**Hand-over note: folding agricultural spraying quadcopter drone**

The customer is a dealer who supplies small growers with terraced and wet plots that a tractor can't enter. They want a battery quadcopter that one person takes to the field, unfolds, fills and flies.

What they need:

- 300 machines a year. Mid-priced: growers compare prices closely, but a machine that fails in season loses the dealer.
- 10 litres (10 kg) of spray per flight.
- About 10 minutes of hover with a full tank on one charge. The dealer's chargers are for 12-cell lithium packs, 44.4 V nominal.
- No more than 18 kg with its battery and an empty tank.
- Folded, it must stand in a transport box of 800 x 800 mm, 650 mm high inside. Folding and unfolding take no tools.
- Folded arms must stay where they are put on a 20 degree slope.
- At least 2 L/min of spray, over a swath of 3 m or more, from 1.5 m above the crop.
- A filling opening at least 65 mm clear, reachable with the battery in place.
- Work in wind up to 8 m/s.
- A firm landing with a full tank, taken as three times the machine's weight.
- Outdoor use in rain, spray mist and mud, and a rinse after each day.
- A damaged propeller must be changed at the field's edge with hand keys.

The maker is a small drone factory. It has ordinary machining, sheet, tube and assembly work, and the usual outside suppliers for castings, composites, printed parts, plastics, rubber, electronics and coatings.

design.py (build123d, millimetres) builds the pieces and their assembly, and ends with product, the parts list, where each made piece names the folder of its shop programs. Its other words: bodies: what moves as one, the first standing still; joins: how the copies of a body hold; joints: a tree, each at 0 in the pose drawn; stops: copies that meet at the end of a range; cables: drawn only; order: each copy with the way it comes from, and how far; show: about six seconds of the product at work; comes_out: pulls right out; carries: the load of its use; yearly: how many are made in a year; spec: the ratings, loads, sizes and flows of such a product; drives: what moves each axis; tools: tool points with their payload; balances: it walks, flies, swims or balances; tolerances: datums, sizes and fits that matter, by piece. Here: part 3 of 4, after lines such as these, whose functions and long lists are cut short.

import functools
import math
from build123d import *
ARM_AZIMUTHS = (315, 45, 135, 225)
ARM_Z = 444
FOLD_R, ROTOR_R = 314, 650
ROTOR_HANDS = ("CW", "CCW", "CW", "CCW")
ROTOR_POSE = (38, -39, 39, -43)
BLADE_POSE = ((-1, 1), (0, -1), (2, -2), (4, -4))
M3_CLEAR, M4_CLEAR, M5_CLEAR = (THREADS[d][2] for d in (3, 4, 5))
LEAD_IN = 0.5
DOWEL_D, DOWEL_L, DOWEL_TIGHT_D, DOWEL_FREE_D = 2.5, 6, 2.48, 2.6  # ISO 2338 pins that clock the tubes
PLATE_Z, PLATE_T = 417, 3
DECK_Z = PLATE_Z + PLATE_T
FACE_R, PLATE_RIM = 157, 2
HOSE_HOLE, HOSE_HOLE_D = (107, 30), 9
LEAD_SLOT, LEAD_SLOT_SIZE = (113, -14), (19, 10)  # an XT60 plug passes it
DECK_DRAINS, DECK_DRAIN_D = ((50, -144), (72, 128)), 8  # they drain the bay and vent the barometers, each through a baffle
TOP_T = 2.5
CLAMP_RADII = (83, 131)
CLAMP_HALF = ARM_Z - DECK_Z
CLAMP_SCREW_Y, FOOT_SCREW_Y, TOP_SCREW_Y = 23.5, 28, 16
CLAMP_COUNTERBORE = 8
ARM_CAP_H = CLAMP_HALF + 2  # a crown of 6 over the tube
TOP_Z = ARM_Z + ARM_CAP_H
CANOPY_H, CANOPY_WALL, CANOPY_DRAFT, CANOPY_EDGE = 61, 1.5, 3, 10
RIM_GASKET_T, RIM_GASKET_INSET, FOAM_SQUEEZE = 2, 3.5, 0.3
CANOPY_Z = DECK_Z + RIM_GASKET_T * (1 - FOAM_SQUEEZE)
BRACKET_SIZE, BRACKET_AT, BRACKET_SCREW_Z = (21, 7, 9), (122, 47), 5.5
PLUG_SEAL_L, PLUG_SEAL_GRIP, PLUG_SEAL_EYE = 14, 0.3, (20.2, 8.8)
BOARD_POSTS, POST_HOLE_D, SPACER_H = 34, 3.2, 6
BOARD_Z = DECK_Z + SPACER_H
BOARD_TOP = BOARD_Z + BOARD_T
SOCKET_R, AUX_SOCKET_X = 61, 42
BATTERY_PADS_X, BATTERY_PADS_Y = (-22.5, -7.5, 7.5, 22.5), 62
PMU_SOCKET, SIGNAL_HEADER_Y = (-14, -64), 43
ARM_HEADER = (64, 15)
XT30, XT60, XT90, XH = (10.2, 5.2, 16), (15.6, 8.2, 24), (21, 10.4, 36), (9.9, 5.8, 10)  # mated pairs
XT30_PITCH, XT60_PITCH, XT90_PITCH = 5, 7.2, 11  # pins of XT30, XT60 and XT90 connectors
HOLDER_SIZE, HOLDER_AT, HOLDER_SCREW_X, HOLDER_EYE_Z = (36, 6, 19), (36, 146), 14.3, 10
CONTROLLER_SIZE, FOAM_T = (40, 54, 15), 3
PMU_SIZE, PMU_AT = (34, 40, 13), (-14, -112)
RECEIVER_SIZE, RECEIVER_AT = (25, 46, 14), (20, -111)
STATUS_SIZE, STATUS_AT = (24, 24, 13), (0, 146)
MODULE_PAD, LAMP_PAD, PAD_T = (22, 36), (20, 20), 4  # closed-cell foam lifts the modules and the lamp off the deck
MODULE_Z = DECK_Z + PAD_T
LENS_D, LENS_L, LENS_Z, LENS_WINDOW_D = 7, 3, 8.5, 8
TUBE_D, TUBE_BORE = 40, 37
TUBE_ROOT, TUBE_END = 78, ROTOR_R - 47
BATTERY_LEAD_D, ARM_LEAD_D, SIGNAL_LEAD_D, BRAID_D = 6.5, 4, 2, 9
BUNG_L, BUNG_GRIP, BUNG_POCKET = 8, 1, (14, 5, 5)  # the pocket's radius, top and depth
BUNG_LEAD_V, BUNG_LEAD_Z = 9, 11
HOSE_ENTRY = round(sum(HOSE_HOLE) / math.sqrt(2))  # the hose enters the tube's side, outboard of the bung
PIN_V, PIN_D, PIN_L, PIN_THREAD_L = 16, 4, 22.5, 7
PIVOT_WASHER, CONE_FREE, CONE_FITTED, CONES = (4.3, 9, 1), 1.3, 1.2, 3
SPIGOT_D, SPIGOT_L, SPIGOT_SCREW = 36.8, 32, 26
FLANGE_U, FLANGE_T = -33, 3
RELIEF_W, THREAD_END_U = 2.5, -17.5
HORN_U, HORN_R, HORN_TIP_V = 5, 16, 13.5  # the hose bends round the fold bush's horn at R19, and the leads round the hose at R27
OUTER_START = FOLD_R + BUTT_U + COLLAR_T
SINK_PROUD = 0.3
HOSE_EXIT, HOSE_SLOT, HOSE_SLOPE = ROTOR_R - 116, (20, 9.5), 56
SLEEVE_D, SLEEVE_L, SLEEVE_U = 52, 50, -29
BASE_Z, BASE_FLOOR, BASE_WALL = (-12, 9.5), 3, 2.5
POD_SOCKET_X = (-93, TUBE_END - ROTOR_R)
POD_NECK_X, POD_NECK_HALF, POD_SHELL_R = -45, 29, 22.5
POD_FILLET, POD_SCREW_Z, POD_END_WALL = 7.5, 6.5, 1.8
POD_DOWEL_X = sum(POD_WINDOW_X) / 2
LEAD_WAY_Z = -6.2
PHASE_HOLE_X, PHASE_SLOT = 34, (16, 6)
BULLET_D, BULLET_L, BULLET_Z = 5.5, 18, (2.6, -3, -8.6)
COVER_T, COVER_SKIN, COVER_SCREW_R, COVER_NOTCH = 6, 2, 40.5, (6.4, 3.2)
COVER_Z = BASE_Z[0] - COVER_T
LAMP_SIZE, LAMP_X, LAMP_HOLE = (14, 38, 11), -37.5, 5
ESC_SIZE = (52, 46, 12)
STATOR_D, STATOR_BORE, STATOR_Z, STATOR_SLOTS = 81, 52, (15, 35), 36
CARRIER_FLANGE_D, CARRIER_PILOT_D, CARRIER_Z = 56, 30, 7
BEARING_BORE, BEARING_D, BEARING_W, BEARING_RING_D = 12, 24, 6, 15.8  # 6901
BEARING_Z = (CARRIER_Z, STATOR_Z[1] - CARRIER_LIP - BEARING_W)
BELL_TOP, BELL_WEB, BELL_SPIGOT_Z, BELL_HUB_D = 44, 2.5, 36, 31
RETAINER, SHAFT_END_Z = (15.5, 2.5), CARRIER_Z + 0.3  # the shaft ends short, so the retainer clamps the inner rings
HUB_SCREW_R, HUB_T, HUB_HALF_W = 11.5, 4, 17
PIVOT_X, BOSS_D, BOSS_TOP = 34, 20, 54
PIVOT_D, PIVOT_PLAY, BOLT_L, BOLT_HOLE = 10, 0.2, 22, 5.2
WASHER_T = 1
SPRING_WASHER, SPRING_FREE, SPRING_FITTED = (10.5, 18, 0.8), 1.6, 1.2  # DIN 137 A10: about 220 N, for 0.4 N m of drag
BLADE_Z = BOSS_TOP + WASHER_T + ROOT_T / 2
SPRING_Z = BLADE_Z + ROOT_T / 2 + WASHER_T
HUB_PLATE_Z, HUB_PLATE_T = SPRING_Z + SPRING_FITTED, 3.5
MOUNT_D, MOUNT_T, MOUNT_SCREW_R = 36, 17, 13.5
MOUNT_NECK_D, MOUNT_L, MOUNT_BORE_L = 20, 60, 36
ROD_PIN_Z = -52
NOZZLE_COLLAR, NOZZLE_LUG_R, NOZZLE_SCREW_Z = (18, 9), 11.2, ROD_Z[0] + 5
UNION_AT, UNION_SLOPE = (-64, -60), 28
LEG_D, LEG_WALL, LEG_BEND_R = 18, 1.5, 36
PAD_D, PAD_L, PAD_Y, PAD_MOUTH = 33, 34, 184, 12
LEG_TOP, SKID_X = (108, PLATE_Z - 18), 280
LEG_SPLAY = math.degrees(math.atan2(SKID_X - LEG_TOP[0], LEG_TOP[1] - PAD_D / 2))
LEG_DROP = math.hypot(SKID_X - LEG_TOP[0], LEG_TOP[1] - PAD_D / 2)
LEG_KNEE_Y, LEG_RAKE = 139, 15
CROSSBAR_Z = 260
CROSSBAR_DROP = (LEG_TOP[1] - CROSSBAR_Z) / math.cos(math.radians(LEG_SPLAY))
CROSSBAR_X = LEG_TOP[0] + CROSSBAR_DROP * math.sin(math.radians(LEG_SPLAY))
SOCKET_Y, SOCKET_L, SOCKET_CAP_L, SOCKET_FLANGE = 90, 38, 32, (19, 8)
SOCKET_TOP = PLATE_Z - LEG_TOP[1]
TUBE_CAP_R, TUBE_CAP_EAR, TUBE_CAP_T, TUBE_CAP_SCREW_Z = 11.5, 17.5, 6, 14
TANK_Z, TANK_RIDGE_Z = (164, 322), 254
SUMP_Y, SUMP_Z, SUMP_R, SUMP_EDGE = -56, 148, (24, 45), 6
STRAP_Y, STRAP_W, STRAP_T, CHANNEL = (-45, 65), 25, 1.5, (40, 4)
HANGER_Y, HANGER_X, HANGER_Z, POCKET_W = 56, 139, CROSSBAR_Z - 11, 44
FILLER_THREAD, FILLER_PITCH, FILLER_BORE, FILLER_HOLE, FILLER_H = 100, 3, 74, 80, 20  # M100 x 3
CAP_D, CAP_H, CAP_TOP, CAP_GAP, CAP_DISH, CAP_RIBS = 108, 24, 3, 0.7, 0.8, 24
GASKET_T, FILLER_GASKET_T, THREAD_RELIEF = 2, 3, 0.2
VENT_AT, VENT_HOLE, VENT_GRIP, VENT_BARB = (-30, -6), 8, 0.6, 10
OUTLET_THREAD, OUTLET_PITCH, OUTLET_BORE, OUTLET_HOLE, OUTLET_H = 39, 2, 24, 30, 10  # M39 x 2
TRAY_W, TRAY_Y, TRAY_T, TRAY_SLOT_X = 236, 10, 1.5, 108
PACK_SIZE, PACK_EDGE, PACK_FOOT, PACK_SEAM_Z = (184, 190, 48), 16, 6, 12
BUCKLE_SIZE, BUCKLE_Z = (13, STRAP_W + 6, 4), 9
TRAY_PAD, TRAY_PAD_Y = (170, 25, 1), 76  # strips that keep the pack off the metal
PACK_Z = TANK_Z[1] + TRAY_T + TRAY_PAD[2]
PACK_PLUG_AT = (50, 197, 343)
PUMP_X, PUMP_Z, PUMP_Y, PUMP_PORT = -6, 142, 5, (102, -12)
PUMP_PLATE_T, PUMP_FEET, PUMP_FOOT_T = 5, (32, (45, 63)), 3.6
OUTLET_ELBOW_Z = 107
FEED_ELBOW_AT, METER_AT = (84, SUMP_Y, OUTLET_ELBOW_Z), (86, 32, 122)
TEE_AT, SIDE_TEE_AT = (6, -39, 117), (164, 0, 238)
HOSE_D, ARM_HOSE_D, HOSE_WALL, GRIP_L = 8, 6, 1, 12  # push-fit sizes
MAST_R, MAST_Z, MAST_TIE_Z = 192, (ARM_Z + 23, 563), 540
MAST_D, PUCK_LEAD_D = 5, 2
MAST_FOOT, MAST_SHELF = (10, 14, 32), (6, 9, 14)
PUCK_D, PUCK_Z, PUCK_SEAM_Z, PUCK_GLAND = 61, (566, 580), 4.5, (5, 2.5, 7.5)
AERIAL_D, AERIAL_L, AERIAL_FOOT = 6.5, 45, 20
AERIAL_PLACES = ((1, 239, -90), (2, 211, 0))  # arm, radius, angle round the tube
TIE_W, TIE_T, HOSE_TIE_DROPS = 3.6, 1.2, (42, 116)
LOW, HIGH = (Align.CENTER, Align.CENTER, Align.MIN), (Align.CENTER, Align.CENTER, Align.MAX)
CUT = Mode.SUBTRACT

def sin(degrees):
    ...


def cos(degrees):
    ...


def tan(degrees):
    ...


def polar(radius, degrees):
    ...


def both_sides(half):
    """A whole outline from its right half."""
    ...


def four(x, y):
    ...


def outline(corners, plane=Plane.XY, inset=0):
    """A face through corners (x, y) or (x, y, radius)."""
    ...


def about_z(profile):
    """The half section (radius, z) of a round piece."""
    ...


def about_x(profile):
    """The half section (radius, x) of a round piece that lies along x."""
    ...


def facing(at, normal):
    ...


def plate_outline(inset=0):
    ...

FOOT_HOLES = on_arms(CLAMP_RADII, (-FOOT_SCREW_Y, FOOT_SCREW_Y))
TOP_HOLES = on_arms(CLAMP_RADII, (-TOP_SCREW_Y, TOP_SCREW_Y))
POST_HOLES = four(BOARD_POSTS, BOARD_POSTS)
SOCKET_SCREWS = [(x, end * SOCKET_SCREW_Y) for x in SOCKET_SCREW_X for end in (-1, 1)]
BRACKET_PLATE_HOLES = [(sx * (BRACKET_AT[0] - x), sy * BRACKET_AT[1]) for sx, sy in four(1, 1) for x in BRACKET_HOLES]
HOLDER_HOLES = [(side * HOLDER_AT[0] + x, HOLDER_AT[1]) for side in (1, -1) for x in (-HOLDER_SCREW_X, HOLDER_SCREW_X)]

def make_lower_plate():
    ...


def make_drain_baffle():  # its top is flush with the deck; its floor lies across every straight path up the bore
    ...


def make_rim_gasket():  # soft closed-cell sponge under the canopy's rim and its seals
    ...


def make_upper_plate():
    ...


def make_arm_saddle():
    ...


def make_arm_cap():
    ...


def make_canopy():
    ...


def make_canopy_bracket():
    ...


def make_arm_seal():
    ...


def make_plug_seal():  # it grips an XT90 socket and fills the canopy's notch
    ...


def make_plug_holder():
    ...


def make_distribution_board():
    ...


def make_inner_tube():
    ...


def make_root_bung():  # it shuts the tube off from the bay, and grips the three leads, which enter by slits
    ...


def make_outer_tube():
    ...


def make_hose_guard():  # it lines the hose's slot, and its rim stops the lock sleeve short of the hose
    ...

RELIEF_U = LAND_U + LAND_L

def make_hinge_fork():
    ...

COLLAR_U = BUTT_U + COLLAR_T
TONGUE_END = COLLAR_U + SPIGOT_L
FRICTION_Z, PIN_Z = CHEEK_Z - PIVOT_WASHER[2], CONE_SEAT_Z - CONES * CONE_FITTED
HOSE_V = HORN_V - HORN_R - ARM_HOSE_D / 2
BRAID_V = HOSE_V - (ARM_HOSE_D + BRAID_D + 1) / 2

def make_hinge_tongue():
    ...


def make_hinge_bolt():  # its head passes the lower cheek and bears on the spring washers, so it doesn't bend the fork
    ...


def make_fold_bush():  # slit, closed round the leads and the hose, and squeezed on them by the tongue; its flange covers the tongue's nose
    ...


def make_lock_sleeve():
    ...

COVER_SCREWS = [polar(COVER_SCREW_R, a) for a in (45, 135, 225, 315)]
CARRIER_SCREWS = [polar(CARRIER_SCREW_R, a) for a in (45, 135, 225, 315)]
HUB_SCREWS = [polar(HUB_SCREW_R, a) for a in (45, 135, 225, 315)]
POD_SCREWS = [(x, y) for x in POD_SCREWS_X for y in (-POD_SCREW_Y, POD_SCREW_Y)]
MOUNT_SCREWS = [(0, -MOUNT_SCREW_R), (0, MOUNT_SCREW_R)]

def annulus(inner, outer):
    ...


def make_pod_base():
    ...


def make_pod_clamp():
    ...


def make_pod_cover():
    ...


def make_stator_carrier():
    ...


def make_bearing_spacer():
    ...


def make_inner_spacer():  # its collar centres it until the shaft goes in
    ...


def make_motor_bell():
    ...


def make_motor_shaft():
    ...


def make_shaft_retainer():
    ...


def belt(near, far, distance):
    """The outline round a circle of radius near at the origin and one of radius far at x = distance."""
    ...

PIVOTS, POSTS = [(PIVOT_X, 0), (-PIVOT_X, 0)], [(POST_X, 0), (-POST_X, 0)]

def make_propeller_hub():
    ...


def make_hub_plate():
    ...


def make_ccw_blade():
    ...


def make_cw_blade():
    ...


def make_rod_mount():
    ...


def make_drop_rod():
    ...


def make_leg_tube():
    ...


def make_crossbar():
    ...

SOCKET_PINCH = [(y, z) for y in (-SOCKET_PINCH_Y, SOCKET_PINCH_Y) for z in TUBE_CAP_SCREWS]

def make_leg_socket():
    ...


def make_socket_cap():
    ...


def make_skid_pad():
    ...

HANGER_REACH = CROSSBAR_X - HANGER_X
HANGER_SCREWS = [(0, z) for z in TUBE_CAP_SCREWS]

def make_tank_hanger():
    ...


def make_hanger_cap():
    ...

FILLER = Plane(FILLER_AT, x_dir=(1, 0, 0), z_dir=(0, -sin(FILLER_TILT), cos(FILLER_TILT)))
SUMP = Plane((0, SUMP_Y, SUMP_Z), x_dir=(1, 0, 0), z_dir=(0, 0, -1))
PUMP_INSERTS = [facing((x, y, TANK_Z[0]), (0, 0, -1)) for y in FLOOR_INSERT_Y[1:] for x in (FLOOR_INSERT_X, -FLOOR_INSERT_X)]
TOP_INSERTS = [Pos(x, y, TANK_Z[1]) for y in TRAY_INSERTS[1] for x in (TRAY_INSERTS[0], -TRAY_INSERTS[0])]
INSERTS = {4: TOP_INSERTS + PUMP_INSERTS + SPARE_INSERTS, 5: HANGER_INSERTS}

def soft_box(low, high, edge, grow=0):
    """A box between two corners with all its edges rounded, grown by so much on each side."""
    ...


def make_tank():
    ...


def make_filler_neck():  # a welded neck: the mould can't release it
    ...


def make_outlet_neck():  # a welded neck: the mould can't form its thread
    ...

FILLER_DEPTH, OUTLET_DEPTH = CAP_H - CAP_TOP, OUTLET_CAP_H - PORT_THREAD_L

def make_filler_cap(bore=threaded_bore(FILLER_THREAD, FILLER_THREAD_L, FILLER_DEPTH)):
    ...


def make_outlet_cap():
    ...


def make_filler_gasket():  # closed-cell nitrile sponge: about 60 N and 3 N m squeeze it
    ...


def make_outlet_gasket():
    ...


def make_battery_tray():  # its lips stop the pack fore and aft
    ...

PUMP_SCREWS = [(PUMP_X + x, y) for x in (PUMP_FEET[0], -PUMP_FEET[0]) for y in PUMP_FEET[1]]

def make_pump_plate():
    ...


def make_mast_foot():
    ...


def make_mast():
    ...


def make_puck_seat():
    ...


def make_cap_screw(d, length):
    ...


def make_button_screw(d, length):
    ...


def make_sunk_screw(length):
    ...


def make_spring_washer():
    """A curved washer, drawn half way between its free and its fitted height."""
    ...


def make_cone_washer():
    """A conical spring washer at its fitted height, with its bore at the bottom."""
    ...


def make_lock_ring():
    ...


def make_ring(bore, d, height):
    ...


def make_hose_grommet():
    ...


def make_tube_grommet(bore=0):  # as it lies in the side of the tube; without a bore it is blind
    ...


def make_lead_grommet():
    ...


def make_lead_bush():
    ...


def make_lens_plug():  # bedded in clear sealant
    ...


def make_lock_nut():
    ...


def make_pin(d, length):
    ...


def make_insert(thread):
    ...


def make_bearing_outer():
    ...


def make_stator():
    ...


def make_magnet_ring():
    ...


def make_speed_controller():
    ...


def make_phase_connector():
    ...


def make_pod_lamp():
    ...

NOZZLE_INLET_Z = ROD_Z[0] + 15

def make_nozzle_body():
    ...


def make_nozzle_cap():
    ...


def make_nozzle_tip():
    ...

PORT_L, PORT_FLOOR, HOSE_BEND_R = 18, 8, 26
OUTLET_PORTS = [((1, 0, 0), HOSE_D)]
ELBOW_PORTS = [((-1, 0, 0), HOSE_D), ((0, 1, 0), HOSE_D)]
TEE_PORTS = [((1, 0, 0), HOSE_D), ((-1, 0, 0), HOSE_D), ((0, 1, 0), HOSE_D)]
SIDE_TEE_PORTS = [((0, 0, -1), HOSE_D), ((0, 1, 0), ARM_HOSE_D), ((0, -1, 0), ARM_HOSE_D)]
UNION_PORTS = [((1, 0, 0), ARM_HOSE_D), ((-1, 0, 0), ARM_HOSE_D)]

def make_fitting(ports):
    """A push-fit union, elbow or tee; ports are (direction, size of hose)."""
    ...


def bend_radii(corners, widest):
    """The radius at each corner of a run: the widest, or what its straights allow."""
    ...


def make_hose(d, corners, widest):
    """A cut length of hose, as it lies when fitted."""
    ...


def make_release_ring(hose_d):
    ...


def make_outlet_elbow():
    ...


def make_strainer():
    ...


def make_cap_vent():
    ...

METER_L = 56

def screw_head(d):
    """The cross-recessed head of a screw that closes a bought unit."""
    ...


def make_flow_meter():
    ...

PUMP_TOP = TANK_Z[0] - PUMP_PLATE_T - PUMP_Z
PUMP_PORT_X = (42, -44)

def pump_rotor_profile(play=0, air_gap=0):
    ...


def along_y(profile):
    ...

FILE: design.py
def make_pump():
    port_y, port_z = PUMP_PORT
    inlet, outlet = PUMP_PORT_X
    with BuildPart() as pump:
        revolve(along_y([(0, 0, 0), (26, 0, 4), (26, 42, 0), (26.6, 42, 0), (26.6, 56, 0), (0, 56, 0)]), Axis.Y)
        add(soft_box((-50, PUMP_Y + 1, -25), (-18, PUMP_Y + 19, 13), 3))
        add(soft_box((-28, PUMP_Y + 54, -27), (28, PUMP_Y + 82, PUMP_TOP), 4))
        add(soft_box((-31, PUMP_Y + 80, -25), (31, PUMP_Y + 123, PUMP_TOP - 2), 3))
        with Locations((0, sum(PUMP_FEET[1]) / 2, PUMP_TOP)):
            Box(76, 28, PUMP_FOOT_T, align=HIGH)
        with Locations(*[(x - PUMP_X, y, PUMP_TOP) for x, y in PUMP_SCREWS]):
            Hole(M3_CLEAR / 2, PUMP_FOOT_T)
        with Locations(Pos(0, port_y + 4, -25) * DOWN):
            with Locations(*four(23, 14), (23, 0), (-23, 0), (0, -14)):
                add(screw_head(5.5))
            for x, y in ((-8, 9), (8, 9), (-11, -6)):
                with Locations((x, y)):
                    add(soft_box((-6, -4, -2), (6, 4, 1), 0.9))
        with Locations(Plane.YZ.offset(outlet - 7).shift_origin((outlet - 7, port_y, port_z))):
            Cylinder(9, inlet - outlet + 7, align=LOW)
        with Locations(facing((outlet, port_y, port_z), (0, -1, 0))):
            Cylinder(7, PORT_L, align=LOW)
            Cylinder(3, PORT_L, align=LOW, mode=CUT)
        with Locations(facing((inlet, port_y, port_z), (1, 0, 0))):
            CounterBoreHole(3.5, HOSE_D / 2, GRIP_L, inlet - outlet + 4)
        with Locations(facing((outlet, port_y - PORT_L, port_z), (0, -1, 0))):
            Hole(HOSE_D / 2, GRIP_L)
        revolve(along_y(pump_rotor_profile(0.03, 0.5)), Axis.Y, mode=CUT)
    return pump.part


def make_pump_rotor():
    with BuildPart() as rotor:
        revolve(along_y(pump_rotor_profile()), Axis.Y)
    return rotor.part


def make_battery_pack():
    width, length, height = PACK_SIZE
    with BuildPart() as pack:
        extrude(outline(both_sides([(width / 2, 0, PACK_FOOT), (width / 2, height, PACK_EDGE)]), Plane.XZ), length / 2, both=True)
        fillet(pack.faces().filter_by(Axis.Y).edges(), 4)
        with BuildSketch(Plane.XY.offset(PACK_SEAM_Z)):
            Rectangle(width, length)
            RectangleRounded(width - 1.2, length - 1.2, 3.4, mode=CUT)
        extrude(amount=1.2, mode=CUT)
    return pack.part


def make_tray_pad():
    with BuildPart() as pad:
        Box(*TRAY_PAD, align=LOW)
    return pad.part


def make_battery_strap():
    edge, top = TRAY_SLOT_X - 2, PACK_Z - TANK_Z[1] + PACK_SIZE[2]
    shoulder = Vector(PACK_SIZE[0] / 2 - PACK_EDGE, top - PACK_EDGE)
    fall = Vector(edge, 4) - shoulder
    slope = math.atan2(-fall.Y, fall.X) + math.asin(PACK_EDGE / fall.length)
    inside = outline(both_sides([(edge, 0, 0), (edge, 4, 2), (shoulder.X + PACK_EDGE * math.tan(slope / 2), top, PACK_EDGE)]))
    with BuildPart() as strap:
        with BuildSketch(Plane.XZ):
            offset(inside, STRAP_T)
            add(inside, mode=CUT)
        extrude(amount=STRAP_W / 2, both=True)
        with Locations(*[(side * edge, 0, BUCKLE_Z) for side in (1, -1)]):
            add(soft_box([-v / 2 for v in BUCKLE_SIZE], [v / 2 for v in BUCKLE_SIZE], 1.5))
    return strap.part


def make_connector(size):
    """A plug in its socket, standing on z = 0, with finger ribs on the plug."""
    width, thickness, length = size
    with BuildPart() as pair:
        with BuildSketch():
            RectangleRounded(width, thickness, thickness / 4.7)
        extrude(amount=length)
        with Locations(*[(0, side * thickness / 2, share * length) for side in (1, -1) for share in (0.7, 0.8, 0.9)]):
            Box(0.6 * width, 1, length / 24, mode=CUT)
    return pair.part


def make_module(size):
    """A cased board."""
    with BuildPart() as module:
        with BuildSketch():
            RectangleRounded(*size[:2], 3)
        extrude(amount=size[2])
        chamfer(module.edges().group_by(Axis.Z)[-1], 1.5)
    return module.part


def make_status_lamp():
    with BuildPart() as lamp:
        add(make_module(STATUS_SIZE))
        with Locations(facing((0, STATUS_SIZE[1] / 2, LENS_Z - PAD_T), (0, 1, 0))):
            Cylinder(LENS_D / 2, LENS_L, align=LOW)
    return lamp.part


def make_flight_controller():
    width, length, height = CONTROLLER_SIZE
    with BuildPart() as controller:
        add(make_module(CONTROLLER_SIZE))
        with Locations(*[(side * (width / 2 + 4), 0, height) for side in (1, -1)]):
            Box(16, length / 2.5, 4, align=HIGH, mode=CUT)
        for end in (1, -1):
            extrude(Pos(0, 0, height) * outline(both_sides([(width / 4, end * (length / 2 - 9)), (width / 2 - 4, end * length / 2)])), -2, mode=CUT)
    return controller.part


def make_foam_pad():
    with BuildPart() as pad:
        Box(CONTROLLER_SIZE[0] - 4, CONTROLLER_SIZE[1] - 4, FOAM_T, align=LOW)
    return pad.part


def make_riser_pad(size):
    with BuildPart() as pad:
        Box(*size, PAD_T, align=LOW)
    return pad.part


def make_positioning_puck():
    height, (gland_d, gland_l, gland_z) = PUCK_Z[1] - PUCK_Z[0], PUCK_GLAND
    with BuildPart() as puck:
        revolve(about_z([(0, 0, 0), (PUCK_D / 2, 0, 4), (PUCK_D / 2, height - 3, 6), (12, height, 40), (0, height, 0)]), Axis.Z)
        extrude(Pos(0, 0, PUCK_SEAM_Z) * annulus(PUCK_D / 2 - 0.5, PUCK_D), -0.5, mode=CUT)
        with Locations(facing((0, -PUCK_D / 2 - gland_l, gland_z), (0, 1, 0))):
            Cylinder(gland_d / 2, 3 * gland_l, align=LOW)
    return puck.part


def make_aerial():
    r = AERIAL_D / 2
    with BuildPart() as aerial:
        revolve(about_z([(0, -AERIAL_L), (r - 0.5, -AERIAL_L, 2), (r - 0.1, 0), (0, 0)]), Axis.Z)
        revolve(about_x([(0, -AERIAL_FOOT), (r, -AERIAL_FOOT, 1), (r, AERIAL_D - 2, 1), (0, AERIAL_D - 2)]), Axis.X)
    return aerial.part


def make_cable_tie(near, far, distance, tail=0):
    """A tie drawn round two round things, with its head on the larger."""
    with BuildPart() as tie:
        with BuildSketch():
            add(belt(near + TIE_T, far + TIE_T, distance))
            with Locations((0, near + 0.5)):
                Rectangle(5, 4, align=(Align.CENTER, Align.MIN))
            if tail:
                with Locations((0, near + 2.5)):
                    Rectangle(tail, TIE_T, align=(Align.MAX, Align.MIN))
            add(belt(near, far, distance), mode=CUT)
        extrude(amount=TIE_W / 2, both=True)
    return tie.part


# ================================================================ Places

ARMS = [Pos(0, 0, ARM_Z) * Rot(0, 0, a) for a in ARM_AZIMUTHS]
FOLDS = [arm * Pos(FOLD_R, 0, 0) for arm in ARMS]
PODS = [arm * Pos(ROTOR_R, 0, 0) for arm in ARMS]
ROTORS = [Pos(pod.position) * Rot(0, 0, a) for pod, a in zip(PODS, ROTOR_POSE)]
BLADES = [[rotor * Rot(0, 0, 180 * k) * Pos(PIVOT_X, 0, BLADE_Z) * Rot(0, 0, lag[k]) for k in (0, 1)] for rotor, lag in zip(ROTORS, BLADE_POSE)]
NOZZLES = [Pos(pod.position) * Rot(0, 0, 0 if pod.position.X > 0 else 180) for pod in PODS]
UNION_PLACE = Pos(UNION_AT[0], 0, UNION_AT[1]) * Rot(0, UNION_SLOPE, 0)
UNIONS = [pod * UNION_PLACE for pod in PODS]
CLAMPS = [arm * Pos(r, 0, 0) for arm in ARMS for r in CLAMP_RADII]
OUTBOARD = [1 if sin(2 * a) < 0 else -1 for a in ARM_AZIMUTHS]  # the side of each arm that faces the legs
SIDES = [Rot(0, 0, 0), Rot(0, 0, 180)]
LEGS = [side * Plane((LEG_TOP[0], 0, LEG_TOP[1]), x_dir=(0, 1, 0), z_dir=(-cos(LEG_SPLAY), 0, -sin(LEG_SPLAY))).location for side in SIDES]
SOCKETS = [side * Pos(LEG_TOP[0], end * SOCKET_Y, LEG_TOP[1]) for side in SIDES for end in (-1, 1)]
HANGERS = [side * Pos(CROSSBAR_X, end * HANGER_Y, CROSSBAR_Z) for side in SIDES for end in (-1, 1)]
BRACKETS = [side * Pos(BRACKET_AT[0], end * BRACKET_AT[1], DECK_Z) for side in SIDES for end in (-1, 1)]
CANOPY_WASHERS = [place * Pos(CANOPY_WALL + 0.15, 0, BRACKET_SCREW_Z) * Rot(0, 90, 0) for place in BRACKETS]
HOLDERS = [Pos(side * HOLDER_AT[0], HOLDER_AT[1], DECK_Z) for side in (1, -1)]
HOSE_TIES = [leg * Plane((end * (LEG_KNEE_Y + drop * tan(LEG_RAKE)), drop, 0), x_dir=(0, 0, 1), z_dir=(sin(LEG_RAKE), end * cos(LEG_RAKE), 0)).location
             for leg in LEGS for end in (-1, 1) for drop in HOSE_TIE_DROPS]
SIDE_TEES = [side * Pos(SIDE_TEE_AT) for side in SIDES]
AERIAL_V = (TUBE_D + AERIAL_D) / 2
AERIALS = [ARMS[i] * Pos(r, *polar(AERIAL_V, a)) for i, r, a in AERIAL_PLACES]
AERIAL_TIES = [ARMS[i] * Plane((r - AERIAL_FOOT / 2, 0, 0), x_dir=(0, *polar(1, a)), z_dir=(-1, 0, 0)).location for i, r, a in AERIAL_PLACES]
MAST = ARMS[3] * Pos(MAST_R, 0, 0)
MAST_XY = tuple(MAST.position)[:2]
CAP = FILLER.location * Pos(0, 0, FILLER_H + FILLER_GASKET_T * (1 - FOAM_SQUEEZE) - FILLER_DEPTH)
PUMP = Pos(PUMP_X, 0, PUMP_Z)
OUTLET_ELBOW = Pos(0, SUMP_Y, OUTLET_ELBOW_Z)
ARM_SOCKETS = [arm * Pos(SOCKET_R, 0, BOARD_TOP - ARM_Z) * Rot(0, 0, 90) for arm in ARMS]
AUX_SOCKETS = [side * Pos(AUX_SOCKET_X, 0, BOARD_TOP) * Rot(0, 0, 90) for side in SIDES]
ARM_HEADERS = [arm * Pos(ARM_HEADER[0], -side * ARM_HEADER[1], BOARD_TOP - ARM_Z) * Rot(0, 0, 90) for arm, side in zip(ARMS, OUTBOARD)]
HARNESS_SOCKET = (22.4, 5.8, 10)
TAIL_Y = HOLDER_AT[1] - 8
ENTRIES = [arm * Pos(HOSE_ENTRY, 0, 0) * Rot(90 - 90 * side, 0, 0) for arm, side in zip(ARMS, OUTBOARD)]
CONE_PLACES = [Pos(0, PIN_V, PIN_Z + (k + k % 2) * CONE_FITTED) * Rot(180 * (k % 2), 0, 0) for k in range(CONES)]
PUCK_LEAD_U = (MAST_D + PUCK_LEAD_D) / 2
LENS_PLUG = facing((0, plate_outline().bounding_box().max.Y - LEAD_IN, DECK_Z + LENS_Z), (0, 1, 0))
DOWN = Rot(180, 0, 0)


def at(place, x=0, y=0, z=0):
    return tuple(round(v, 3) for v in (place * Pos(x, y, z)).position)


def way(place, x=0, y=0, z=0):
    return tuple(round(v, 5) for v in Vector(at(place, 1000 * x, 1000 * y, 1000 * z)).sub(place.position) / 1000)

def ports(place, of, size):
    """The mouths of a fitting's ports for this size of hose."""
    return [place * facing(Vector(way) * PORT_L, way) for way, d in of if d == size]


PUMP_INLET, PUMP_OUTLET = (PUMP * Pos(x, *PUMP_PORT) for x in PUMP_PORT_X)
FEED_ELBOW, METER, DELIVERY_TEE = Pos(FEED_ELBOW_AT), Pos(METER_AT), Pos(TEE_AT)


def make_outlet_hose():
    return make_hose(HOSE_D, [at(OUTLET_ELBOW, PORT_FLOOR), at(FEED_ELBOW, -PORT_FLOOR)], HOSE_BEND_R)


def make_meter_hose():
    return make_hose(HOSE_D, [at(FEED_ELBOW, 0, PORT_FLOOR), at(FEED_ELBOW, 0, 26), at(METER, 0, -36), at(METER, 0, GRIP_L - METER_L / 2)], HOSE_BEND_R)


def make_suction_hose():
    return make_hose(HOSE_D, [at(METER, 0, METER_L / 2 - GRIP_L), at(METER, 0, PUMP_PORT[0] - METER_AT[1]), at(PUMP_INLET, 6), at(PUMP_INLET, -GRIP_L)], HOSE_BEND_R)


def make_delivery_hose():
    return make_hose(HOSE_D, [at(PUMP_OUTLET, 0, GRIP_L - PORT_L), at(PUMP_OUTLET, 0, -36), (-46, 15, 106), at(DELIVERY_TEE, 0, 38), at(DELIVERY_TEE, 0, PORT_FLOOR)], HOSE_BEND_R)


def side_hose(side, rise):
    x, y, z = SIDE_TEE_AT
    return make_hose(HOSE_D, [at(DELIVERY_TEE, side * PORT_FLOOR), (side * 70, *TEE_AT[1:]), (side * x, y, TEE_AT[2] + rise), (side * x, y, z - PORT_FLOOR)], 80)


def make_right_hose():
    return side_hose(1, 40)


def make_left_hose():
    return side_hose(-1, 22)


def make_drop_hose():
    return make_hose(ARM_HOSE_D, [at(UNION_PLACE, PORT_FLOOR), (0, 0, UNION_AT[1] + UNION_AT[0] * tan(UNION_SLOPE)), (0, 0, NOZZLE_INLET_Z - GRIP_L)], 19)


if __name__ == "__main__":
    arm_saddle, arm_cap, arm_seal, canopy_bracket, plug_holder = make_arm_saddle(), make_arm_cap(), make_arm_seal(), make_canopy_bracket(), make_plug_holder()
    inner_tube, outer_tube, hinge_fork, hinge_tongue, hinge_bolt, lock_sleeve = make_inner_tube(), make_outer_tube(), make_hinge_fork(), make_hinge_tongue(), make_hinge_bolt(), make_lock_sleeve()
    root_bung, fold_bush, hose_guard, tube_grommet, blind_grommet = make_root_bung(), make_fold_bush(), make_hose_guard(), make_tube_grommet(ARM_HOSE_D), make_tube_grommet()
    friction_washer, cone_washer, module_pad = make_ring(*PIVOT_WASHER), make_cone_washer(), make_riser_pad(MODULE_PAD)
    pod_base, pod_clamp, pod_cover, pod_lamp, speed_controller = make_pod_base(), make_pod_clamp(), make_pod_cover(), make_pod_lamp(), make_speed_controller()
    stator_carrier, stator, magnet_ring, motor_bell, motor_shaft = make_stator_carrier(), make_stator(), make_magnet_ring(), make_motor_bell(), make_motor_shaft()
    bearing_outer, bearing_inner, bearing_spacer, shaft_retainer = make_bearing_outer(), make_ring(BEARING_BORE, BEARING_RING_D, BEARING_W), make_bearing_spacer(), make_shaft_retainer()
    inner_spacer, socket_cap, drop_hose, tray_pad = make_inner_spacer(), make_socket_cap(), make_drop_hose(), make_tray_pad()
    propeller_hub, hub_plate, cw_blade, ccw_blade = make_propeller_hub(), make_hub_plate(), make_cw_blade(), make_ccw_blade()
    blade_bolt, blade_washer, spring_washer = make_button_screw(5, BOLT_L), make_ring(PIVOT_D + PIVOT_PLAY, BOSS_D, WASHER_T), make_spring_washer()
    dowel, rod_pin, lock_ring, plug_seal, phase_connector = make_pin(DOWEL_D, DOWEL_L), make_pin(DOWEL_D, MOUNT_NECK_D), make_lock_ring(), make_plug_seal(), make_phase_connector()
    rod_mount, drop_rod, nozzle_body, nozzle_cap, nozzle_tip = make_rod_mount(), make_drop_rod(), make_nozzle_body(), make_nozzle_cap(), make_nozzle_tip()
    leg_tube, crossbar, leg_socket, skid_pad, tank_hanger, hanger_cap = make_leg_tube(), make_crossbar(), make_leg_socket(), make_skid_pad(), make_tank_hanger(), make_hanger_cap()
    battery_strap, aerial, lock_nut, board_spacer = make_battery_strap(), make_aerial(), make_lock_nut(), make_ring(POST_HOLE_D, 7, SPACER_H)
    hose_union, side_tee, small_ring, large_ring = make_fitting(UNION_PORTS), make_fitting(SIDE_TEE_PORTS), make_release_ring(ARM_HOSE_D), make_release_ring(HOSE_D)
    hose_grommet, lead_grommet, lead_bush, canopy_washer = make_hose_grommet(), make_lead_grommet(), make_lead_bush(), make_ring(3, 7, WASHER_T)
    drain_baffle = make_drain_baffle()
    xt60, xt90, signal_plug = make_connector(XT60), make_connector(XT90), make_connector(XH)
    hose_tie, aerial_tie = make_cable_tie(LEG_D / 2, ARM_HOSE_D / 2, (LEG_D + ARM_HOSE_D) / 2), make_cable_tie(TUBE_D / 2, AERIAL_D / 2, AERIAL_V)
    cap3 = {length: make_cap_screw(3, length) for length in (8, 12, 14, 22, 25)}
    button3 = {length: make_button_screw(3, length) for length in (5, 8, 16)}
    sunk3 = {length: make_sunk_screw(length) for length in (5, 8)}
    cap5, button4 = make_cap_screw(5, 16), {length: make_button_screw(4, length) for length in (8, 10, 12)}
    inserts = {thread: make_insert(thread) for thread in INSERTS}
    assembly = Compound(children=[
        Pos(0, 0, PLATE_Z) * make_lower_plate(),  # Lower plate-1
        Pos(0, 0, TOP_Z) * make_upper_plate(),  # Upper plate-1
        Pos(0, 0, CANOPY_Z) * make_canopy(),  # Canopy-1
        LENS_PLUG * make_lens_plug(),  # Lens plug-1
        Pos(0, 0, DECK_Z) * make_rim_gasket(),  # Rim gasket-1
        *[Pos(*p, PLATE_Z) * drain_baffle for p in both_sides(DECK_DRAINS)],  # Drain baffle
        *[place * arm_saddle for place in CLAMPS],  # Arm saddle
        *[arm * Pos(CLAMP_RADII[0], 0, -CLAMP_HALF) * dowel for arm in ARMS],  # Arm dowel
        *[place * arm_cap for place in CLAMPS],  # Arm cap
        *[Pos(*p, PLATE_Z) * DOWN * sunk3[8] for p in FOOT_HOLES],  # Saddle screw, thread lock
        *[place * Pos(0, y, ARM_CAP_H - CLAMP_COUNTERBORE) * cap3[25] for place in CLAMPS for y in (-CLAMP_SCREW_Y, CLAMP_SCREW_Y)],  # Arm clamp screw, thread lock
        *[Pos(*p, TOP_Z + TOP_T) * button3[8] for p in TOP_HOLES],  # Upper plate screw, thread lock
        *[arm * Pos(FACE_R + 0.2, 0, 0) * arm_seal for arm in ARMS],  # Arm seal
        *[place * canopy_bracket for place in BRACKETS],  # Canopy bracket
        *[Pos(*p, PLATE_Z) * DOWN * button3[8] for p in BRACKET_PLATE_HOLES + HOLDER_HOLES],  # Bracket screw, thread lock
        *[place * canopy_washer for place in CANOPY_WASHERS],  # Canopy washer
        *[place * Pos(0, 0, WASHER_T) * button3[8] for place in CANOPY_WASHERS],  # Canopy screw
        *[Pos(*p, PLATE_Z) * hose_grommet for p in four(*HOSE_HOLE)],  # Hose grommet
        *[Pos(side * LEAD_SLOT[0], LEAD_SLOT[1], PLATE_Z) * Rot(0, 0, 90) * lead_grommet for side in (1, -1)],  # Lead grommet
        *[place * plug_holder for place in HOLDERS],  # Plug holder
        *[Pos(side * HOLDER_AT[0], TAIL_Y, DECK_Z + HOLDER_EYE_Z) * Rot(-90, 0, 0) * xt90 for side in (1, -1)],  # Tail connector
        *[place * Pos(0, (HOLDER_SIZE[1] + PLUG_SEAL_L) / 2, CANOPY_Z - DECK_Z) * plug_seal for place in HOLDERS],  # Plug seal
        Pos(0, 0, BOARD_Z) * make_distribution_board(),  # Distribution board-1
        *[Pos(*p, DECK_Z) * board_spacer for p in POST_HOLES],  # Board spacer
        *[Pos(*p, PLATE_Z) * DOWN * button3[16] for p in POST_HOLES],  # Board screw
        *[Pos(*p, BOARD_TOP) * lock_nut for p in POST_HOLES],  # Board nut
        *[place * xt60 for place in ARM_SOCKETS + AUX_SOCKETS],  # Power connector
        *[place * signal_plug for place in ARM_HEADERS],  # Signal connector
        Pos(0, SIGNAL_HEADER_Y, BOARD_TOP) * make_connector(HARNESS_SOCKET),  # Harness connector-1
        Pos(*PMU_SOCKET, BOARD_TOP) * make_connector(XT30),  # Module connector-1
        Pos(0, 0, BOARD_TOP) * make_foam_pad(),  # Foam pad-1
        Pos(0, 0, BOARD_TOP + FOAM_T) * make_flight_controller(),  # Flight controller-1
        *[Pos(*p, DECK_Z) * module_pad for p in (PMU_AT, RECEIVER_AT)],  # Module pad
        Pos(*STATUS_AT, DECK_Z) * make_riser_pad(LAMP_PAD),  # Lamp pad-1
        Pos(*PMU_AT, MODULE_Z) * make_module(PMU_SIZE),  # Power module-1
        Pos(*RECEIVER_AT, MODULE_Z) * make_module(RECEIVER_SIZE),  # Receiver-1
        Pos(*STATUS_AT, MODULE_Z) * make_status_lamp(),  # Status lamp-1
        MAST * make_mast_foot(),  # Mast foot-1
        MAST * Plane((-(MAST_FOOT[0] + MAST_SHELF[0]) / 2, 0, 0), x_dir=(0, 0, 1), z_dir=(-1, 0, 0)).location * make_cable_tie(TUBE_D / 2, *MAST_SHELF[1:], tail=54),  # Mast tie-1
        Pos(*MAST_XY, MAST_Z[0]) * make_mast(),  # Mast-1
        MAST * Pos(0, 0, MAST_TIE_Z - ARM_Z) * DOWN * make_cable_tie(MAST_D / 2, PUCK_LEAD_D / 2, PUCK_LEAD_U),  # Lead tie-1
        Pos(*MAST_XY, PUCK_Z[0]) * make_puck_seat(),  # Puck seat-1
        Pos(*MAST_XY, PUCK_Z[0]) * make_positioning_puck(),  # Positioning antenna-1
        *[place * aerial for place in AERIALS],  # Aerial
        *[place * aerial_tie for place in AERIAL_TIES],  # Aerial tie
        *[arm * Pos(TUBE_ROOT, 0, 0) * inner_tube for arm in ARMS],  # Inner tube
        *[arm * Pos(OUTER_START, 0, 0) * outer_tube for arm in ARMS],  # Outer tube
        *[arm * Pos(TUBE_ROOT, 0, 0) * root_bung for arm in ARMS],  # Root bung
        *[place * tube_grommet for place in ENTRIES],  # Tube grommet
        *[place * DOWN * blind_grommet for place in ENTRIES],  # Blind grommet
        *[arm * Pos(HOSE_EXIT, 0, 0) * hose_guard for arm in ARMS],  # Hose guard
        *[fold * hinge_fork for fold in FOLDS],  # Hinge fork
        *[fold * hinge_tongue for fold in FOLDS],  # Hinge tongue
        *[fold * fold_bush for fold in FOLDS],  # Fold bush
        *[fold * Pos(0, PIN_V, PIN_Z) * hinge_bolt for fold in FOLDS],  # Hinge bolt, thread lock
        *[fold * Pos(0, PIN_V, FRICTION_Z) * friction_washer for fold in FOLDS],  # Friction washer
        *[fold * place * cone_washer for fold in FOLDS for place in CONE_PLACES],  # Hinge spring washer
        *[fold * Rot(turn, 0, 0) * Pos(u, 0, TUBE_D / 2 + SINK_PROUD) * sunk3[5] for fold in FOLDS for u in (FLANGE_U - SPIGOT_SCREW, COLLAR_U + SPIGOT_SCREW) for turn in (0, 180)],  # Tube screw, thread lock
        *[fold * Pos(SLEEVE_U, 0, 0) * lock_sleeve for fold in FOLDS],  # Lock sleeve
        *[fold * Plane.YZ.offset(RELIEF_U + RELIEF_W / 2).location * lock_ring for fold in FOLDS],  # Lock ring
        *[pod * pod_base for pod in PODS],  # Pod base
        *[pod * Pos(POD_DOWEL_X, 0, -POD_SHELL_R) * dowel for pod in PODS],  # Pod dowel
        *[pod * Pos(POD_SOCKET_X[1], 0, LEAD_WAY_Z) * lead_bush for pod in PODS],  # Lead bush
        *[pod * pod_clamp for pod in PODS],  # Pod clamp
        *[pod * Pos(*p, POD_SCREW_Z) * cap3[14] for pod in PODS for p in POD_SCREWS],  # Pod clamp screw, thread lock
        *[pod * Pos(0, 0, COVER_Z) * pod_cover for pod in PODS],  # Pod cover
        *[pod * Pos(*p, COVER_Z + COVER_NOTCH[1]) * DOWN * cap3[8] for pod in PODS for p in COVER_SCREWS],  # Cover screw, thread lock
        *[pod * Pos(LAMP_X, 0, COVER_Z) * pod_lamp for pod in PODS],  # Pod lamp
        *[pod * Pos(0, 0, BASE_Z[0]) * speed_controller for pod in PODS],  # Speed controller
        *[pod * Pos(0, PHASE_HOLE_X, z) * phase_connector for pod in PODS for z in BULLET_Z],  # Phase connector
        *[pod * stator_carrier for pod in PODS],  # Stator carrier
        *[pod * Pos(*p, BASE_Z[1] - BASE_FLOOR) * DOWN * cap3[8] for pod in PODS for p in CARRIER_SCREWS],  # Motor screw, thread lock
        *[pod * stator for pod in PODS],  # Stator
        *[pod * Pos(0, 0, z) * bearing_outer for pod in PODS for z in BEARING_Z],  # Bearing outer ring
        *[pod * Pos(0, 0, z) * bearing_inner for pod in PODS for z in BEARING_Z],  # Bearing inner ring
        *[pod * Pos(0, 0, BEARING_Z[0] + BEARING_W) * bearing_spacer for pod in PODS],  # Bearing spacer
        *[rotor * Pos(0, 0, BEARING_Z[0] + BEARING_W) * inner_spacer for rotor in ROTORS],  # Inner spacer
        *[rotor * magnet_ring for rotor in ROTORS],  # Magnet ring
        *[rotor * motor_bell for rotor in ROTORS],  # Motor bell
        *[rotor * motor_shaft for rotor in ROTORS],  # Motor shaft
        *[rotor * Pos(0, 0, CARRIER_Z - RETAINER[1]) * shaft_retainer for rotor in ROTORS],  # Shaft retainer
        *[rotor * Pos(0, 0, CARRIER_Z - RETAINER[1]) * DOWN * button4[10] for rotor in ROTORS],  # Shaft screw, thread lock
        *[rotor * propeller_hub for rotor in ROTORS],  # Propeller hub
        *[rotor * Pos(*p, BELL_TOP + HUB_T) * cap3[12] for rotor in ROTORS for p in HUB_SCREWS],  # Hub screw, thread lock
        *[rotor * Pos(0, 0, HUB_PLATE_Z) * hub_plate for rotor in ROTORS],  # Hub plate
        *[rotor * Pos(*p, HUB_PLATE_Z + HUB_PLATE_T) * cap3[8] for rotor in ROTORS for p in POSTS],  # Hub plate screw, thread lock
        *[rotor * Pos(*p, HUB_PLATE_Z + HUB_PLATE_T) * blade_bolt for rotor in ROTORS for p in PIVOTS],  # Blade bolt, thread lock
        *[rotor * Pos(*p, z) * blade_washer for rotor in ROTORS for p in PIVOTS for z in (BOSS_TOP, SPRING_Z - WASHER_T)],  # Blade washer
        *[rotor * Pos(*p, SPRING_Z + SPRING_FITTED / 2) * spring_washer for rotor in ROTORS for p in PIVOTS],  # Blade spring washer
        *[place * cw_blade for pair, hand in zip(BLADES, ROTOR_HANDS) if hand == "CW" for place in pair],  # CW blade
        *[place * ccw_blade for pair, hand in zip(BLADES, ROTOR_HANDS) if hand == "CCW" for place in pair],  # CCW blade
        *[pod * Pos(0, 0, COVER_Z) * rod_mount for pod in PODS],  # Rod mount
        *[pod * Pos(*p, COVER_Z - MOUNT_T) * DOWN * cap3[22] for pod in PODS for p in MOUNT_SCREWS],  # Mount screw, thread lock
        *[pod * drop_rod for pod in PODS],  # Drop rod
        *[pod * facing((0, -MOUNT_NECK_D / 2, ROD_PIN_Z), (0, 1, 0)) * rod_pin for pod in PODS],  # Rod pin
        *[place * nozzle_body for place in NOZZLES],  # Nozzle body
        *[place * facing((-NOZZLE_LUG_R, 0, NOZZLE_SCREW_Z), (-1, 0, 0)) * button3[5] for place in NOZZLES],  # Nozzle screw
        *[place * nozzle_cap for place in NOZZLES],  # Nozzle cap
        *[place * nozzle_tip for place in NOZZLES],  # Nozzle tip
        *[place * hose_union for place in UNIONS],  # Hose union
        *[mouth * small_ring for place in UNIONS for mouth in ports(place, UNION_PORTS, ARM_HOSE_D)],  # Union ring
        *[pod * drop_hose for pod in PODS],  # Drop hose
        *[place * leg_socket for place in SOCKETS],  # Leg socket
        *[place * socket_cap for place in SOCKETS],  # Socket cap
        *[place * Pos(*p, SOCKET_TOP + PLATE_T) * button3[8] for place in SOCKETS for p in SOCKET_SCREWS],  # Socket screw, thread lock
        *[place * Pos(TUBE_CAP_T, *p) * Rot(0, 90, 0) * cap3[12] for place in SOCKETS for p in SOCKET_PINCH],  # Leg clamp screw, thread lock
        *[leg * leg_tube for leg in LEGS],  # Leg tube
        *[leg * Pos(0, CROSSBAR_DROP, 0) * crossbar for leg in LEGS],  # Crossbar
        *[leg * Pos(x, LEG_DROP, 0) * skid_pad for leg in LEGS for x in (-PAD_Y, PAD_Y)],  # Skid pad
        *[place * hose_tie for place in HOSE_TIES],  # Hose tie
        *[place * tank_hanger for place in HANGERS],  # Tank hanger
        *[place * hanger_cap for place in HANGERS],  # Hanger cap
        *[place * Pos(TUBE_CAP_T, *p) * Rot(0, 90, 0) * cap3[12] for place in HANGERS for p in HANGER_SCREWS],  # Hanger screw, thread lock
        *[place * Pos(-HANGER_REACH, 0, -TUBE_CAP_EAR) * DOWN * cap5 for place in HANGERS],  # Tank screw, thread lock
        Pos() * make_tank(),  # Tank-1
        *[place * inserts[4] for place in INSERTS[4]],  # Tank insert
        *[place * inserts[5] for place in INSERTS[5]],  # Hanger insert
        FILLER.location * make_filler_neck(),  # Filler neck-1
        CAP * make_filler_cap(),  # Filler cap-1
        CAP * Pos(0, 0, FILLER_DEPTH - FILLER_GASKET_T) * make_filler_gasket(),  # Filler gasket-1
        CAP * Pos(*VENT_AT, CAP_H - CAP_DISH) * make_cap_vent(),  # Cap vent-1
        SUMP.location * make_outlet_neck(),  # Outlet neck-1
        SUMP.location * Pos(0, 0, CAP_GAP) * make_outlet_cap(),  # Outlet cap-1
        SUMP.location * Pos(0, 0, CAP_GAP + OUTLET_DEPTH - GASKET_T) * make_outlet_gasket(),  # Outlet gasket-1
        Pos(0, SUMP_Y, SUMP_Z - OUTLET_H) * make_strainer(),  # Strainer-1
        OUTLET_ELBOW * make_outlet_elbow(),  # Outlet elbow-1
        ports(OUTLET_ELBOW, OUTLET_PORTS, HOSE_D)[0] * large_ring,  # Outlet elbow ring-1
        FEED_ELBOW * make_fitting(ELBOW_PORTS),  # Feed elbow-1
        *[mouth * large_ring for mouth in ports(FEED_ELBOW, ELBOW_PORTS, HOSE_D)],  # Feed elbow ring
        METER * make_flow_meter(),  # Flow meter-1
        DELIVERY_TEE * make_fitting(TEE_PORTS),  # Delivery tee-1
        *[mouth * large_ring for mouth in ports(DELIVERY_TEE, TEE_PORTS, HOSE_D)],  # Delivery tee ring
        *[place * side_tee for place in SIDE_TEES],  # Side tee
        *[mouth * large_ring for place in SIDE_TEES for mouth in ports(place, SIDE_TEE_PORTS, HOSE_D)],  # Side tee inlet ring
        *[mouth * small_ring for place in SIDE_TEES for mouth in ports(place, SIDE_TEE_PORTS, ARM_HOSE_D)],  # Side tee outlet ring
        Pos() * make_outlet_hose(),  # Outlet hose-1
        Pos() * make_meter_hose(),  # Meter hose-1
        Pos() * make_suction_hose(),  # Suction hose-1
        Pos() * make_delivery_hose(),  # Delivery hose-1
        Pos() * make_right_hose(),  # Right hose-1
        Pos() * make_left_hose(),  # Left hose-1
        Pos(0, 0, TANK_Z[0] - PUMP_PLATE_T) * make_pump_plate(),  # Pump plate-1
        *[place * Pos(0, 0, PUMP_PLATE_T) * button4[12] for place in PUMP_INSERTS],  # Pump plate screw, thread lock
        PUMP * make_pump(),  # Pump-1
        PUMP * make_pump_rotor(),  # Pump rotor-1
        *[Pos(*p, PUMP_Z + PUMP_TOP - PUMP_FOOT_T) * DOWN * button3[8] for p in PUMP_SCREWS],  # Pump screw, thread lock
        Pos(0, 0, TANK_Z[1]) * make_battery_tray(),  # Battery tray-1
        *[place * Pos(0, 0, TRAY_T) * button4[8] for place in TOP_INSERTS],  # Tray screw, thread lock
        *[Pos(0, TRAY_Y + k * TRAY_PAD_Y, PACK_Z - TRAY_PAD[2]) * tray_pad for k in (-1, 0, 1)],  # Tray pad
        Pos(0, TRAY_Y, PACK_Z) * make_battery_pack(),  # Battery pack-1
        *[Pos(0, y, TANK_Z[1]) * battery_strap for y in STRAP_Y],  # Battery strap
        *[Pos(side * PACK_PLUG_AT[0], *PACK_PLUG_AT[1:]) * xt90 for side in (1, -1)],  # Pack connector
    ])


# ================================================================ Cables and hoses

def cable(d, finish, corners, radius=None, bodies=None):
    """A cable through these corners, each rounded to the radius, or as widely as its straights allow."""
    points = [Vector(c) for c in corners]
    bodies = bodies or ["frame"] * len(points)
    runs = [b - a for a, b in zip(points, points[1:])]
    through = [[bodies[0], points[0], runs[0].normalized()]]
    for k, r in enumerate(bend_radii(corners, radius or 5 * d), 1):
        cut = r * tan(runs[k - 1].get_angle(runs[k]) / 2)
        for run, side in ((runs[k - 1], -1), (runs[k], 1)):
            point = points[k] + run.normalized() * side * cut
            if (point - through[-1][1]).length > 0.5:
                through.append([bodies[k], point, run.normalized()])
    if (points[-1] - through[-1][1]).length < 0.5:
        through.pop()
    through.append([bodies[-1], points[-1], runs[-1].normalized()])
    return {"d": d, "finish": finish, "through": [[body, [round(v, 2) for v in p], [round(v, 4) for v in t]] for body, p, t in through]}


RED, BLACK, WHITE, HOSE = "red rubber", "black rubber", "white plastic", "#e6e4e2 plastic"
CONTROLLER_TOP = BOARD_TOP + FOAM_T + CONTROLLER_SIZE[2] - 2
SLOT_X, SLOT_Y = LEAD_SLOT
# The fold bush clamps the leads and the hose; at the root the bung grips the leads, and a grommet the hose. Between them both are heat-set to a coil,
# which gives the fold its slack and takes it back: of 57 spare in the leads the fold draws 51, and of 48 in the hose 33.
# Corners of the coils, as (radius along the arm, distance from the tube's axis, angle round it)
BRAID_COIL = ((108, BUNG_LEAD_Z, 90), (119, 9, 145), (132, 15.5, 200), (152, 16.5, 265), (168, 16, 335), (183, 15, 35), (199, 17.5, 100), (216, 15.5, 170),
              (232, 16.5, 235), (247, 12.5, 280), (264, 15, 0), (285, 6, 85))
HOSE_COIL = ((122, 0, 0), *[(138 + 16 * k, 14, 40 + 65 * k) for k in range(7)], (251, 11.5, 170), (264, 4, 260), (277, 20.5, 315))
COIL_END = 300


def arm_run(coil, v, outer):
    """Corners (radius, v, height) in the inner and in the outer tube, for what passes the fold bush at v."""
    return [*[(r, *polar(off, angle)) for r, off, angle in coil], (COIL_END, v, 0), (FOLD_R - HORN_U, v, 0)], [(FOLD_R + HORN_U, v, 0), *outer]


BRAID_RUN = arm_run(BRAID_COIL, BRAID_V, ((HOSE_EXIT - 4, BRAID_V, 0), (562, 0, LEAD_WAY_Z), (578, 0, LEAD_WAY_Z)))
HOSE_RUN = arm_run(HOSE_COIL, HOSE_V, ((TONGUE_END + FOLD_R, HOSE_V, 0), (HOSE_EXIT - TUBE_D / 2 / tan(HOSE_SLOPE), 0, 0)))


def through_arm(i, d, finish, root, run, tip, radius, shift=(0, 0)):
    """From the body along arm i, through the tongue, to its pod."""
    inner, outer = ([at(ARMS[i], r, v + shift[0], z + shift[1]) for r, v, z in corners] for corners in run)
    return cable(d, finish, [*root, *inner, *outer, *tip], radius, ["frame"] * (len(root) + len(inner)) + [f"arm {i + 1}"] * (len(outer) + len(tip)))

def arm_cables(i):
    """The controller's three leads in their braided sleeve, the motor's leads and the lamp's."""
    arm, pod, side, body = ARMS[i], PODS[i], OUTBOARD[i], [f"arm {i + 1}"] * 6
    plug_top, esc, loop, low = BOARD_TOP + XT60[2] - ARM_Z, -ESC_SIZE[0] / 2, 6 * ARM_LEAD_D, BUNG_LEAD_Z
    leads = [through_arm(i, BRAID_D, "black fabric", [], BRAID_RUN, [], 3 * BRAID_D)]
    for pole, finish in ((1, RED), (-1, BLACK)):
        # Each lead loops back over its plug, through the upper plate's window.
        v, past = pole * XT60_PITCH / 2, pole * BUNG_LEAD_V
        root = [at(arm, SOCKET_R, v, plug_top), at(arm, SOCKET_R, v, low + loop), at(arm, SOCKET_R - loop, past, low + loop), at(arm, SOCKET_R - loop, past, low),
                at(arm, TUBE_ROOT + BUNG_L + 5, past, low)]
        tip = [at(pod, -56, 3 * pole, LEAD_WAY_Z), at(pod, esc, 3 * pole, LEAD_WAY_Z)]
        leads.append(through_arm(i, ARM_LEAD_D, finish, root, BRAID_RUN, tip, 3 * BRAID_D, (pole * ARM_LEAD_D / 2, 0)))
    # The throttle lead has a loop of its own inboard of the bung, so no pull reaches its plug.
    header, back, high = (ARM_HEADER[0], -side * ARM_HEADER[1]), SOCKET_R - 13, low + 13
    root = [at(arm, *header, BOARD_TOP + XH[2] - ARM_Z), at(arm, *header, high), at(arm, back, 0, high), at(arm, back, 0, low), at(arm, TUBE_ROOT + BUNG_L + 5, 0, low)]
    leads.append(through_arm(i, SIGNAL_LEAD_D, WHITE, root, BRAID_RUN, [at(pod, -56, 0, LEAD_WAY_Z), at(pod, esc, 0, LEAD_WAY_Z)], 3 * BRAID_D, (0, -2.5)))
    # The motor's leads run a quarter turn round the controller: they are plugged and unplugged with the cover 30 down.
    corner = PHASE_HOLE_X * tan(22.5)
    for y, z in zip((1, -2.2, -5.4), BULLET_Z):
        corners = [(PHASE_HOLE_X, y, STATOR_Z[0] - 3), (PHASE_HOLE_X, y, z), (PHASE_HOLE_X, corner, z), (corner, PHASE_HOLE_X, z), (BULLET_L / 2, PHASE_HOLE_X, z)]
        leads.append(cable(3, BLACK, [at(pod, *c) for c in corners], 9, body))
    leads.append(cable(1.5, WHITE, [at(pod, LAMP_X, 0, BASE_Z[0]), at(pod, LAMP_X, 8, BASE_Z[0] + 3), at(pod, esc, 8, BASE_Z[0] + 3)], bodies=body))
    return leads


def arm_hose(i):
    """From the side tee up the strut, through the plate, at once into the arm's side, and along the arm to the union; it has no joint in the bay."""
    arm, union = ARMS[i], UNIONS[i]
    sx, sy = four(1, 1)[i]
    leg, tee, beside = LEGS[sx < 0], Vector(sx * SIDE_TEE_AT[0], *SIDE_TEE_AT[1:]), (LEG_D + ARM_HOSE_D) / 2
    strut = [at(leg, sx * sy * (LEG_KNEE_Y + drop * tan(LEG_RAKE)), drop, beside) for drop in (171, 26)]
    hole = (sx * HOSE_HOLE[0], sy * HOSE_HOLE[1])
    root = [tee + Vector(0, sy * PORT_FLOOR, 0), tee + Vector(0, sy * 90, 0), *strut, (*hole, 373), (*hole, ARM_Z), at(arm, HOSE_ENTRY)]
    return through_arm(i, ARM_HOSE_D, HOSE, root, HOSE_RUN, [at(union, -45), at(union, -PORT_FLOOR)], 3 * ARM_HOSE_D)


def battery_cables():
    leads, eye = [], DECK_Z + HOLDER_EYE_Z
    _, plug_y, plug_z = PACK_PLUG_AT
    for k, pad in enumerate(BATTERY_PADS_X):
        side, pole, finish = (-1, 1)[k // 2], (-1, 1)[k % 2] * XT90_PITCH / 2, (RED, BLACK)[k % 2]
        x, tail, top = side * PACK_PLUG_AT[0] + pole, side * HOLDER_AT[0] + pole, plug_z + XT90[2]
        leads += [cable(BATTERY_LEAD_D, finish, corners) for corners in (
            [(x, TRAY_Y + PACK_SIZE[1] / 2, PACK_Z + 7), (x, plug_y, plug_z - 22), (x, plug_y, plug_z)],
            [(x, plug_y, top), (x, plug_y, top + 8), (tail, plug_y, eye), (tail, TAIL_Y + XT90[2], eye)],
            [(tail, TAIL_Y, eye), (tail, TAIL_Y - 10, eye), (pad, BATTERY_PADS_Y + 30, eye + 22), (pad, BATTERY_PADS_Y, eye + 22), (pad, BATTERY_PADS_Y, BOARD_TOP)])]
    return leads


def bridge(d, finish, a, b, top):
    """A lead that rises from a, runs level and comes down on b."""
    return cable(d, finish, [a, (*a[:2], top), (*b[:2], top), b])


def avionics_cables():
    front, rear = [[(x, end * (CONTROLLER_SIZE[1] / 2 - 4), CONTROLLER_TOP) for x in (-8, -4, 0, 4, 8)] for end in (-1, 1)]
    module, receiver = (*PMU_AT, MODULE_Z + PMU_SIZE[2]), Pos(*RECEIVER_AT, MODULE_Z + RECEIVER_SIZE[2])
    gland = Pos(*MAST_XY, PUCK_Z[0]) * Pos(0, -PUCK_D / 2 - PUCK_GLAND[1], PUCK_GLAND[2])
    leads = [bridge(3, RED, (*PMU_SOCKET, BOARD_TOP + XT30[2]), at(Pos(module), 0, 14), 454),
             bridge(2.5, WHITE, at(Pos(module), 10, 14), front[1], 455),
             *[bridge(1.2, finish, at(receiver, -6 + x, 18), (x, *front[2][1:]), 452 + x) for x, finish in ((-1.3, BLACK), (0, RED), (1.3, WHITE))],
             bridge(3, BLACK, rear[2], (0, SIGNAL_HEADER_Y, BOARD_TOP + HARNESS_SOCKET[2]), 454),
             cable(2, BLACK, [(0, STATUS_AT[1] - STATUS_SIZE[1] / 2, MODULE_Z + 4), (0, 120, MODULE_Z + 4), (0, 102, 461), (*rear[1][:2], 461), rear[1]]),
             cable(PUCK_LEAD_D, BLACK, [at(gland), at(gland, 0, -7), at(gland, 0, -7, -14), at(gland, 0, 22, -22), at(MAST, PUCK_LEAD_U, 0, MAST_TIE_Z + 6 - ARM_Z), at(MAST, PUCK_LEAD_U, 0, 45),
                                        at(MAST, 0, -24, 26), at(MAST, -12, -27, -34), (-SLOT_X - 14, -50, 402), (-SLOT_X, SLOT_Y - 4, 402), (-SLOT_X, SLOT_Y - 4, 440), (-96, -2, 461), (front[0][0], -2, 461), (*front[0][:2], 461), front[0]])]
    for side, x, aerial, (i, _, _) in zip((1, -1), (4, 1), AERIALS, AERIAL_PLACES):
        start = at(receiver, x, 18)
        leads.append(cable(1.2, BLACK, [start, (*start[:2], 464), (start[0] - 12, -50, 464), (start[0] - 12, 4, 464), (side * SLOT_X, 4, 464), (side * SLOT_X, SLOT_Y + 6, 440), (side * SLOT_X, SLOT_Y + 6, 410),
                                        (side * 130, 50, 410), at(ARMS[i], FACE_R + 12, OUTBOARD[i] * AERIAL_V, -34), at(aerial, -AERIAL_FOOT - 10), at(aerial, -AERIAL_FOOT)]))
    return leads
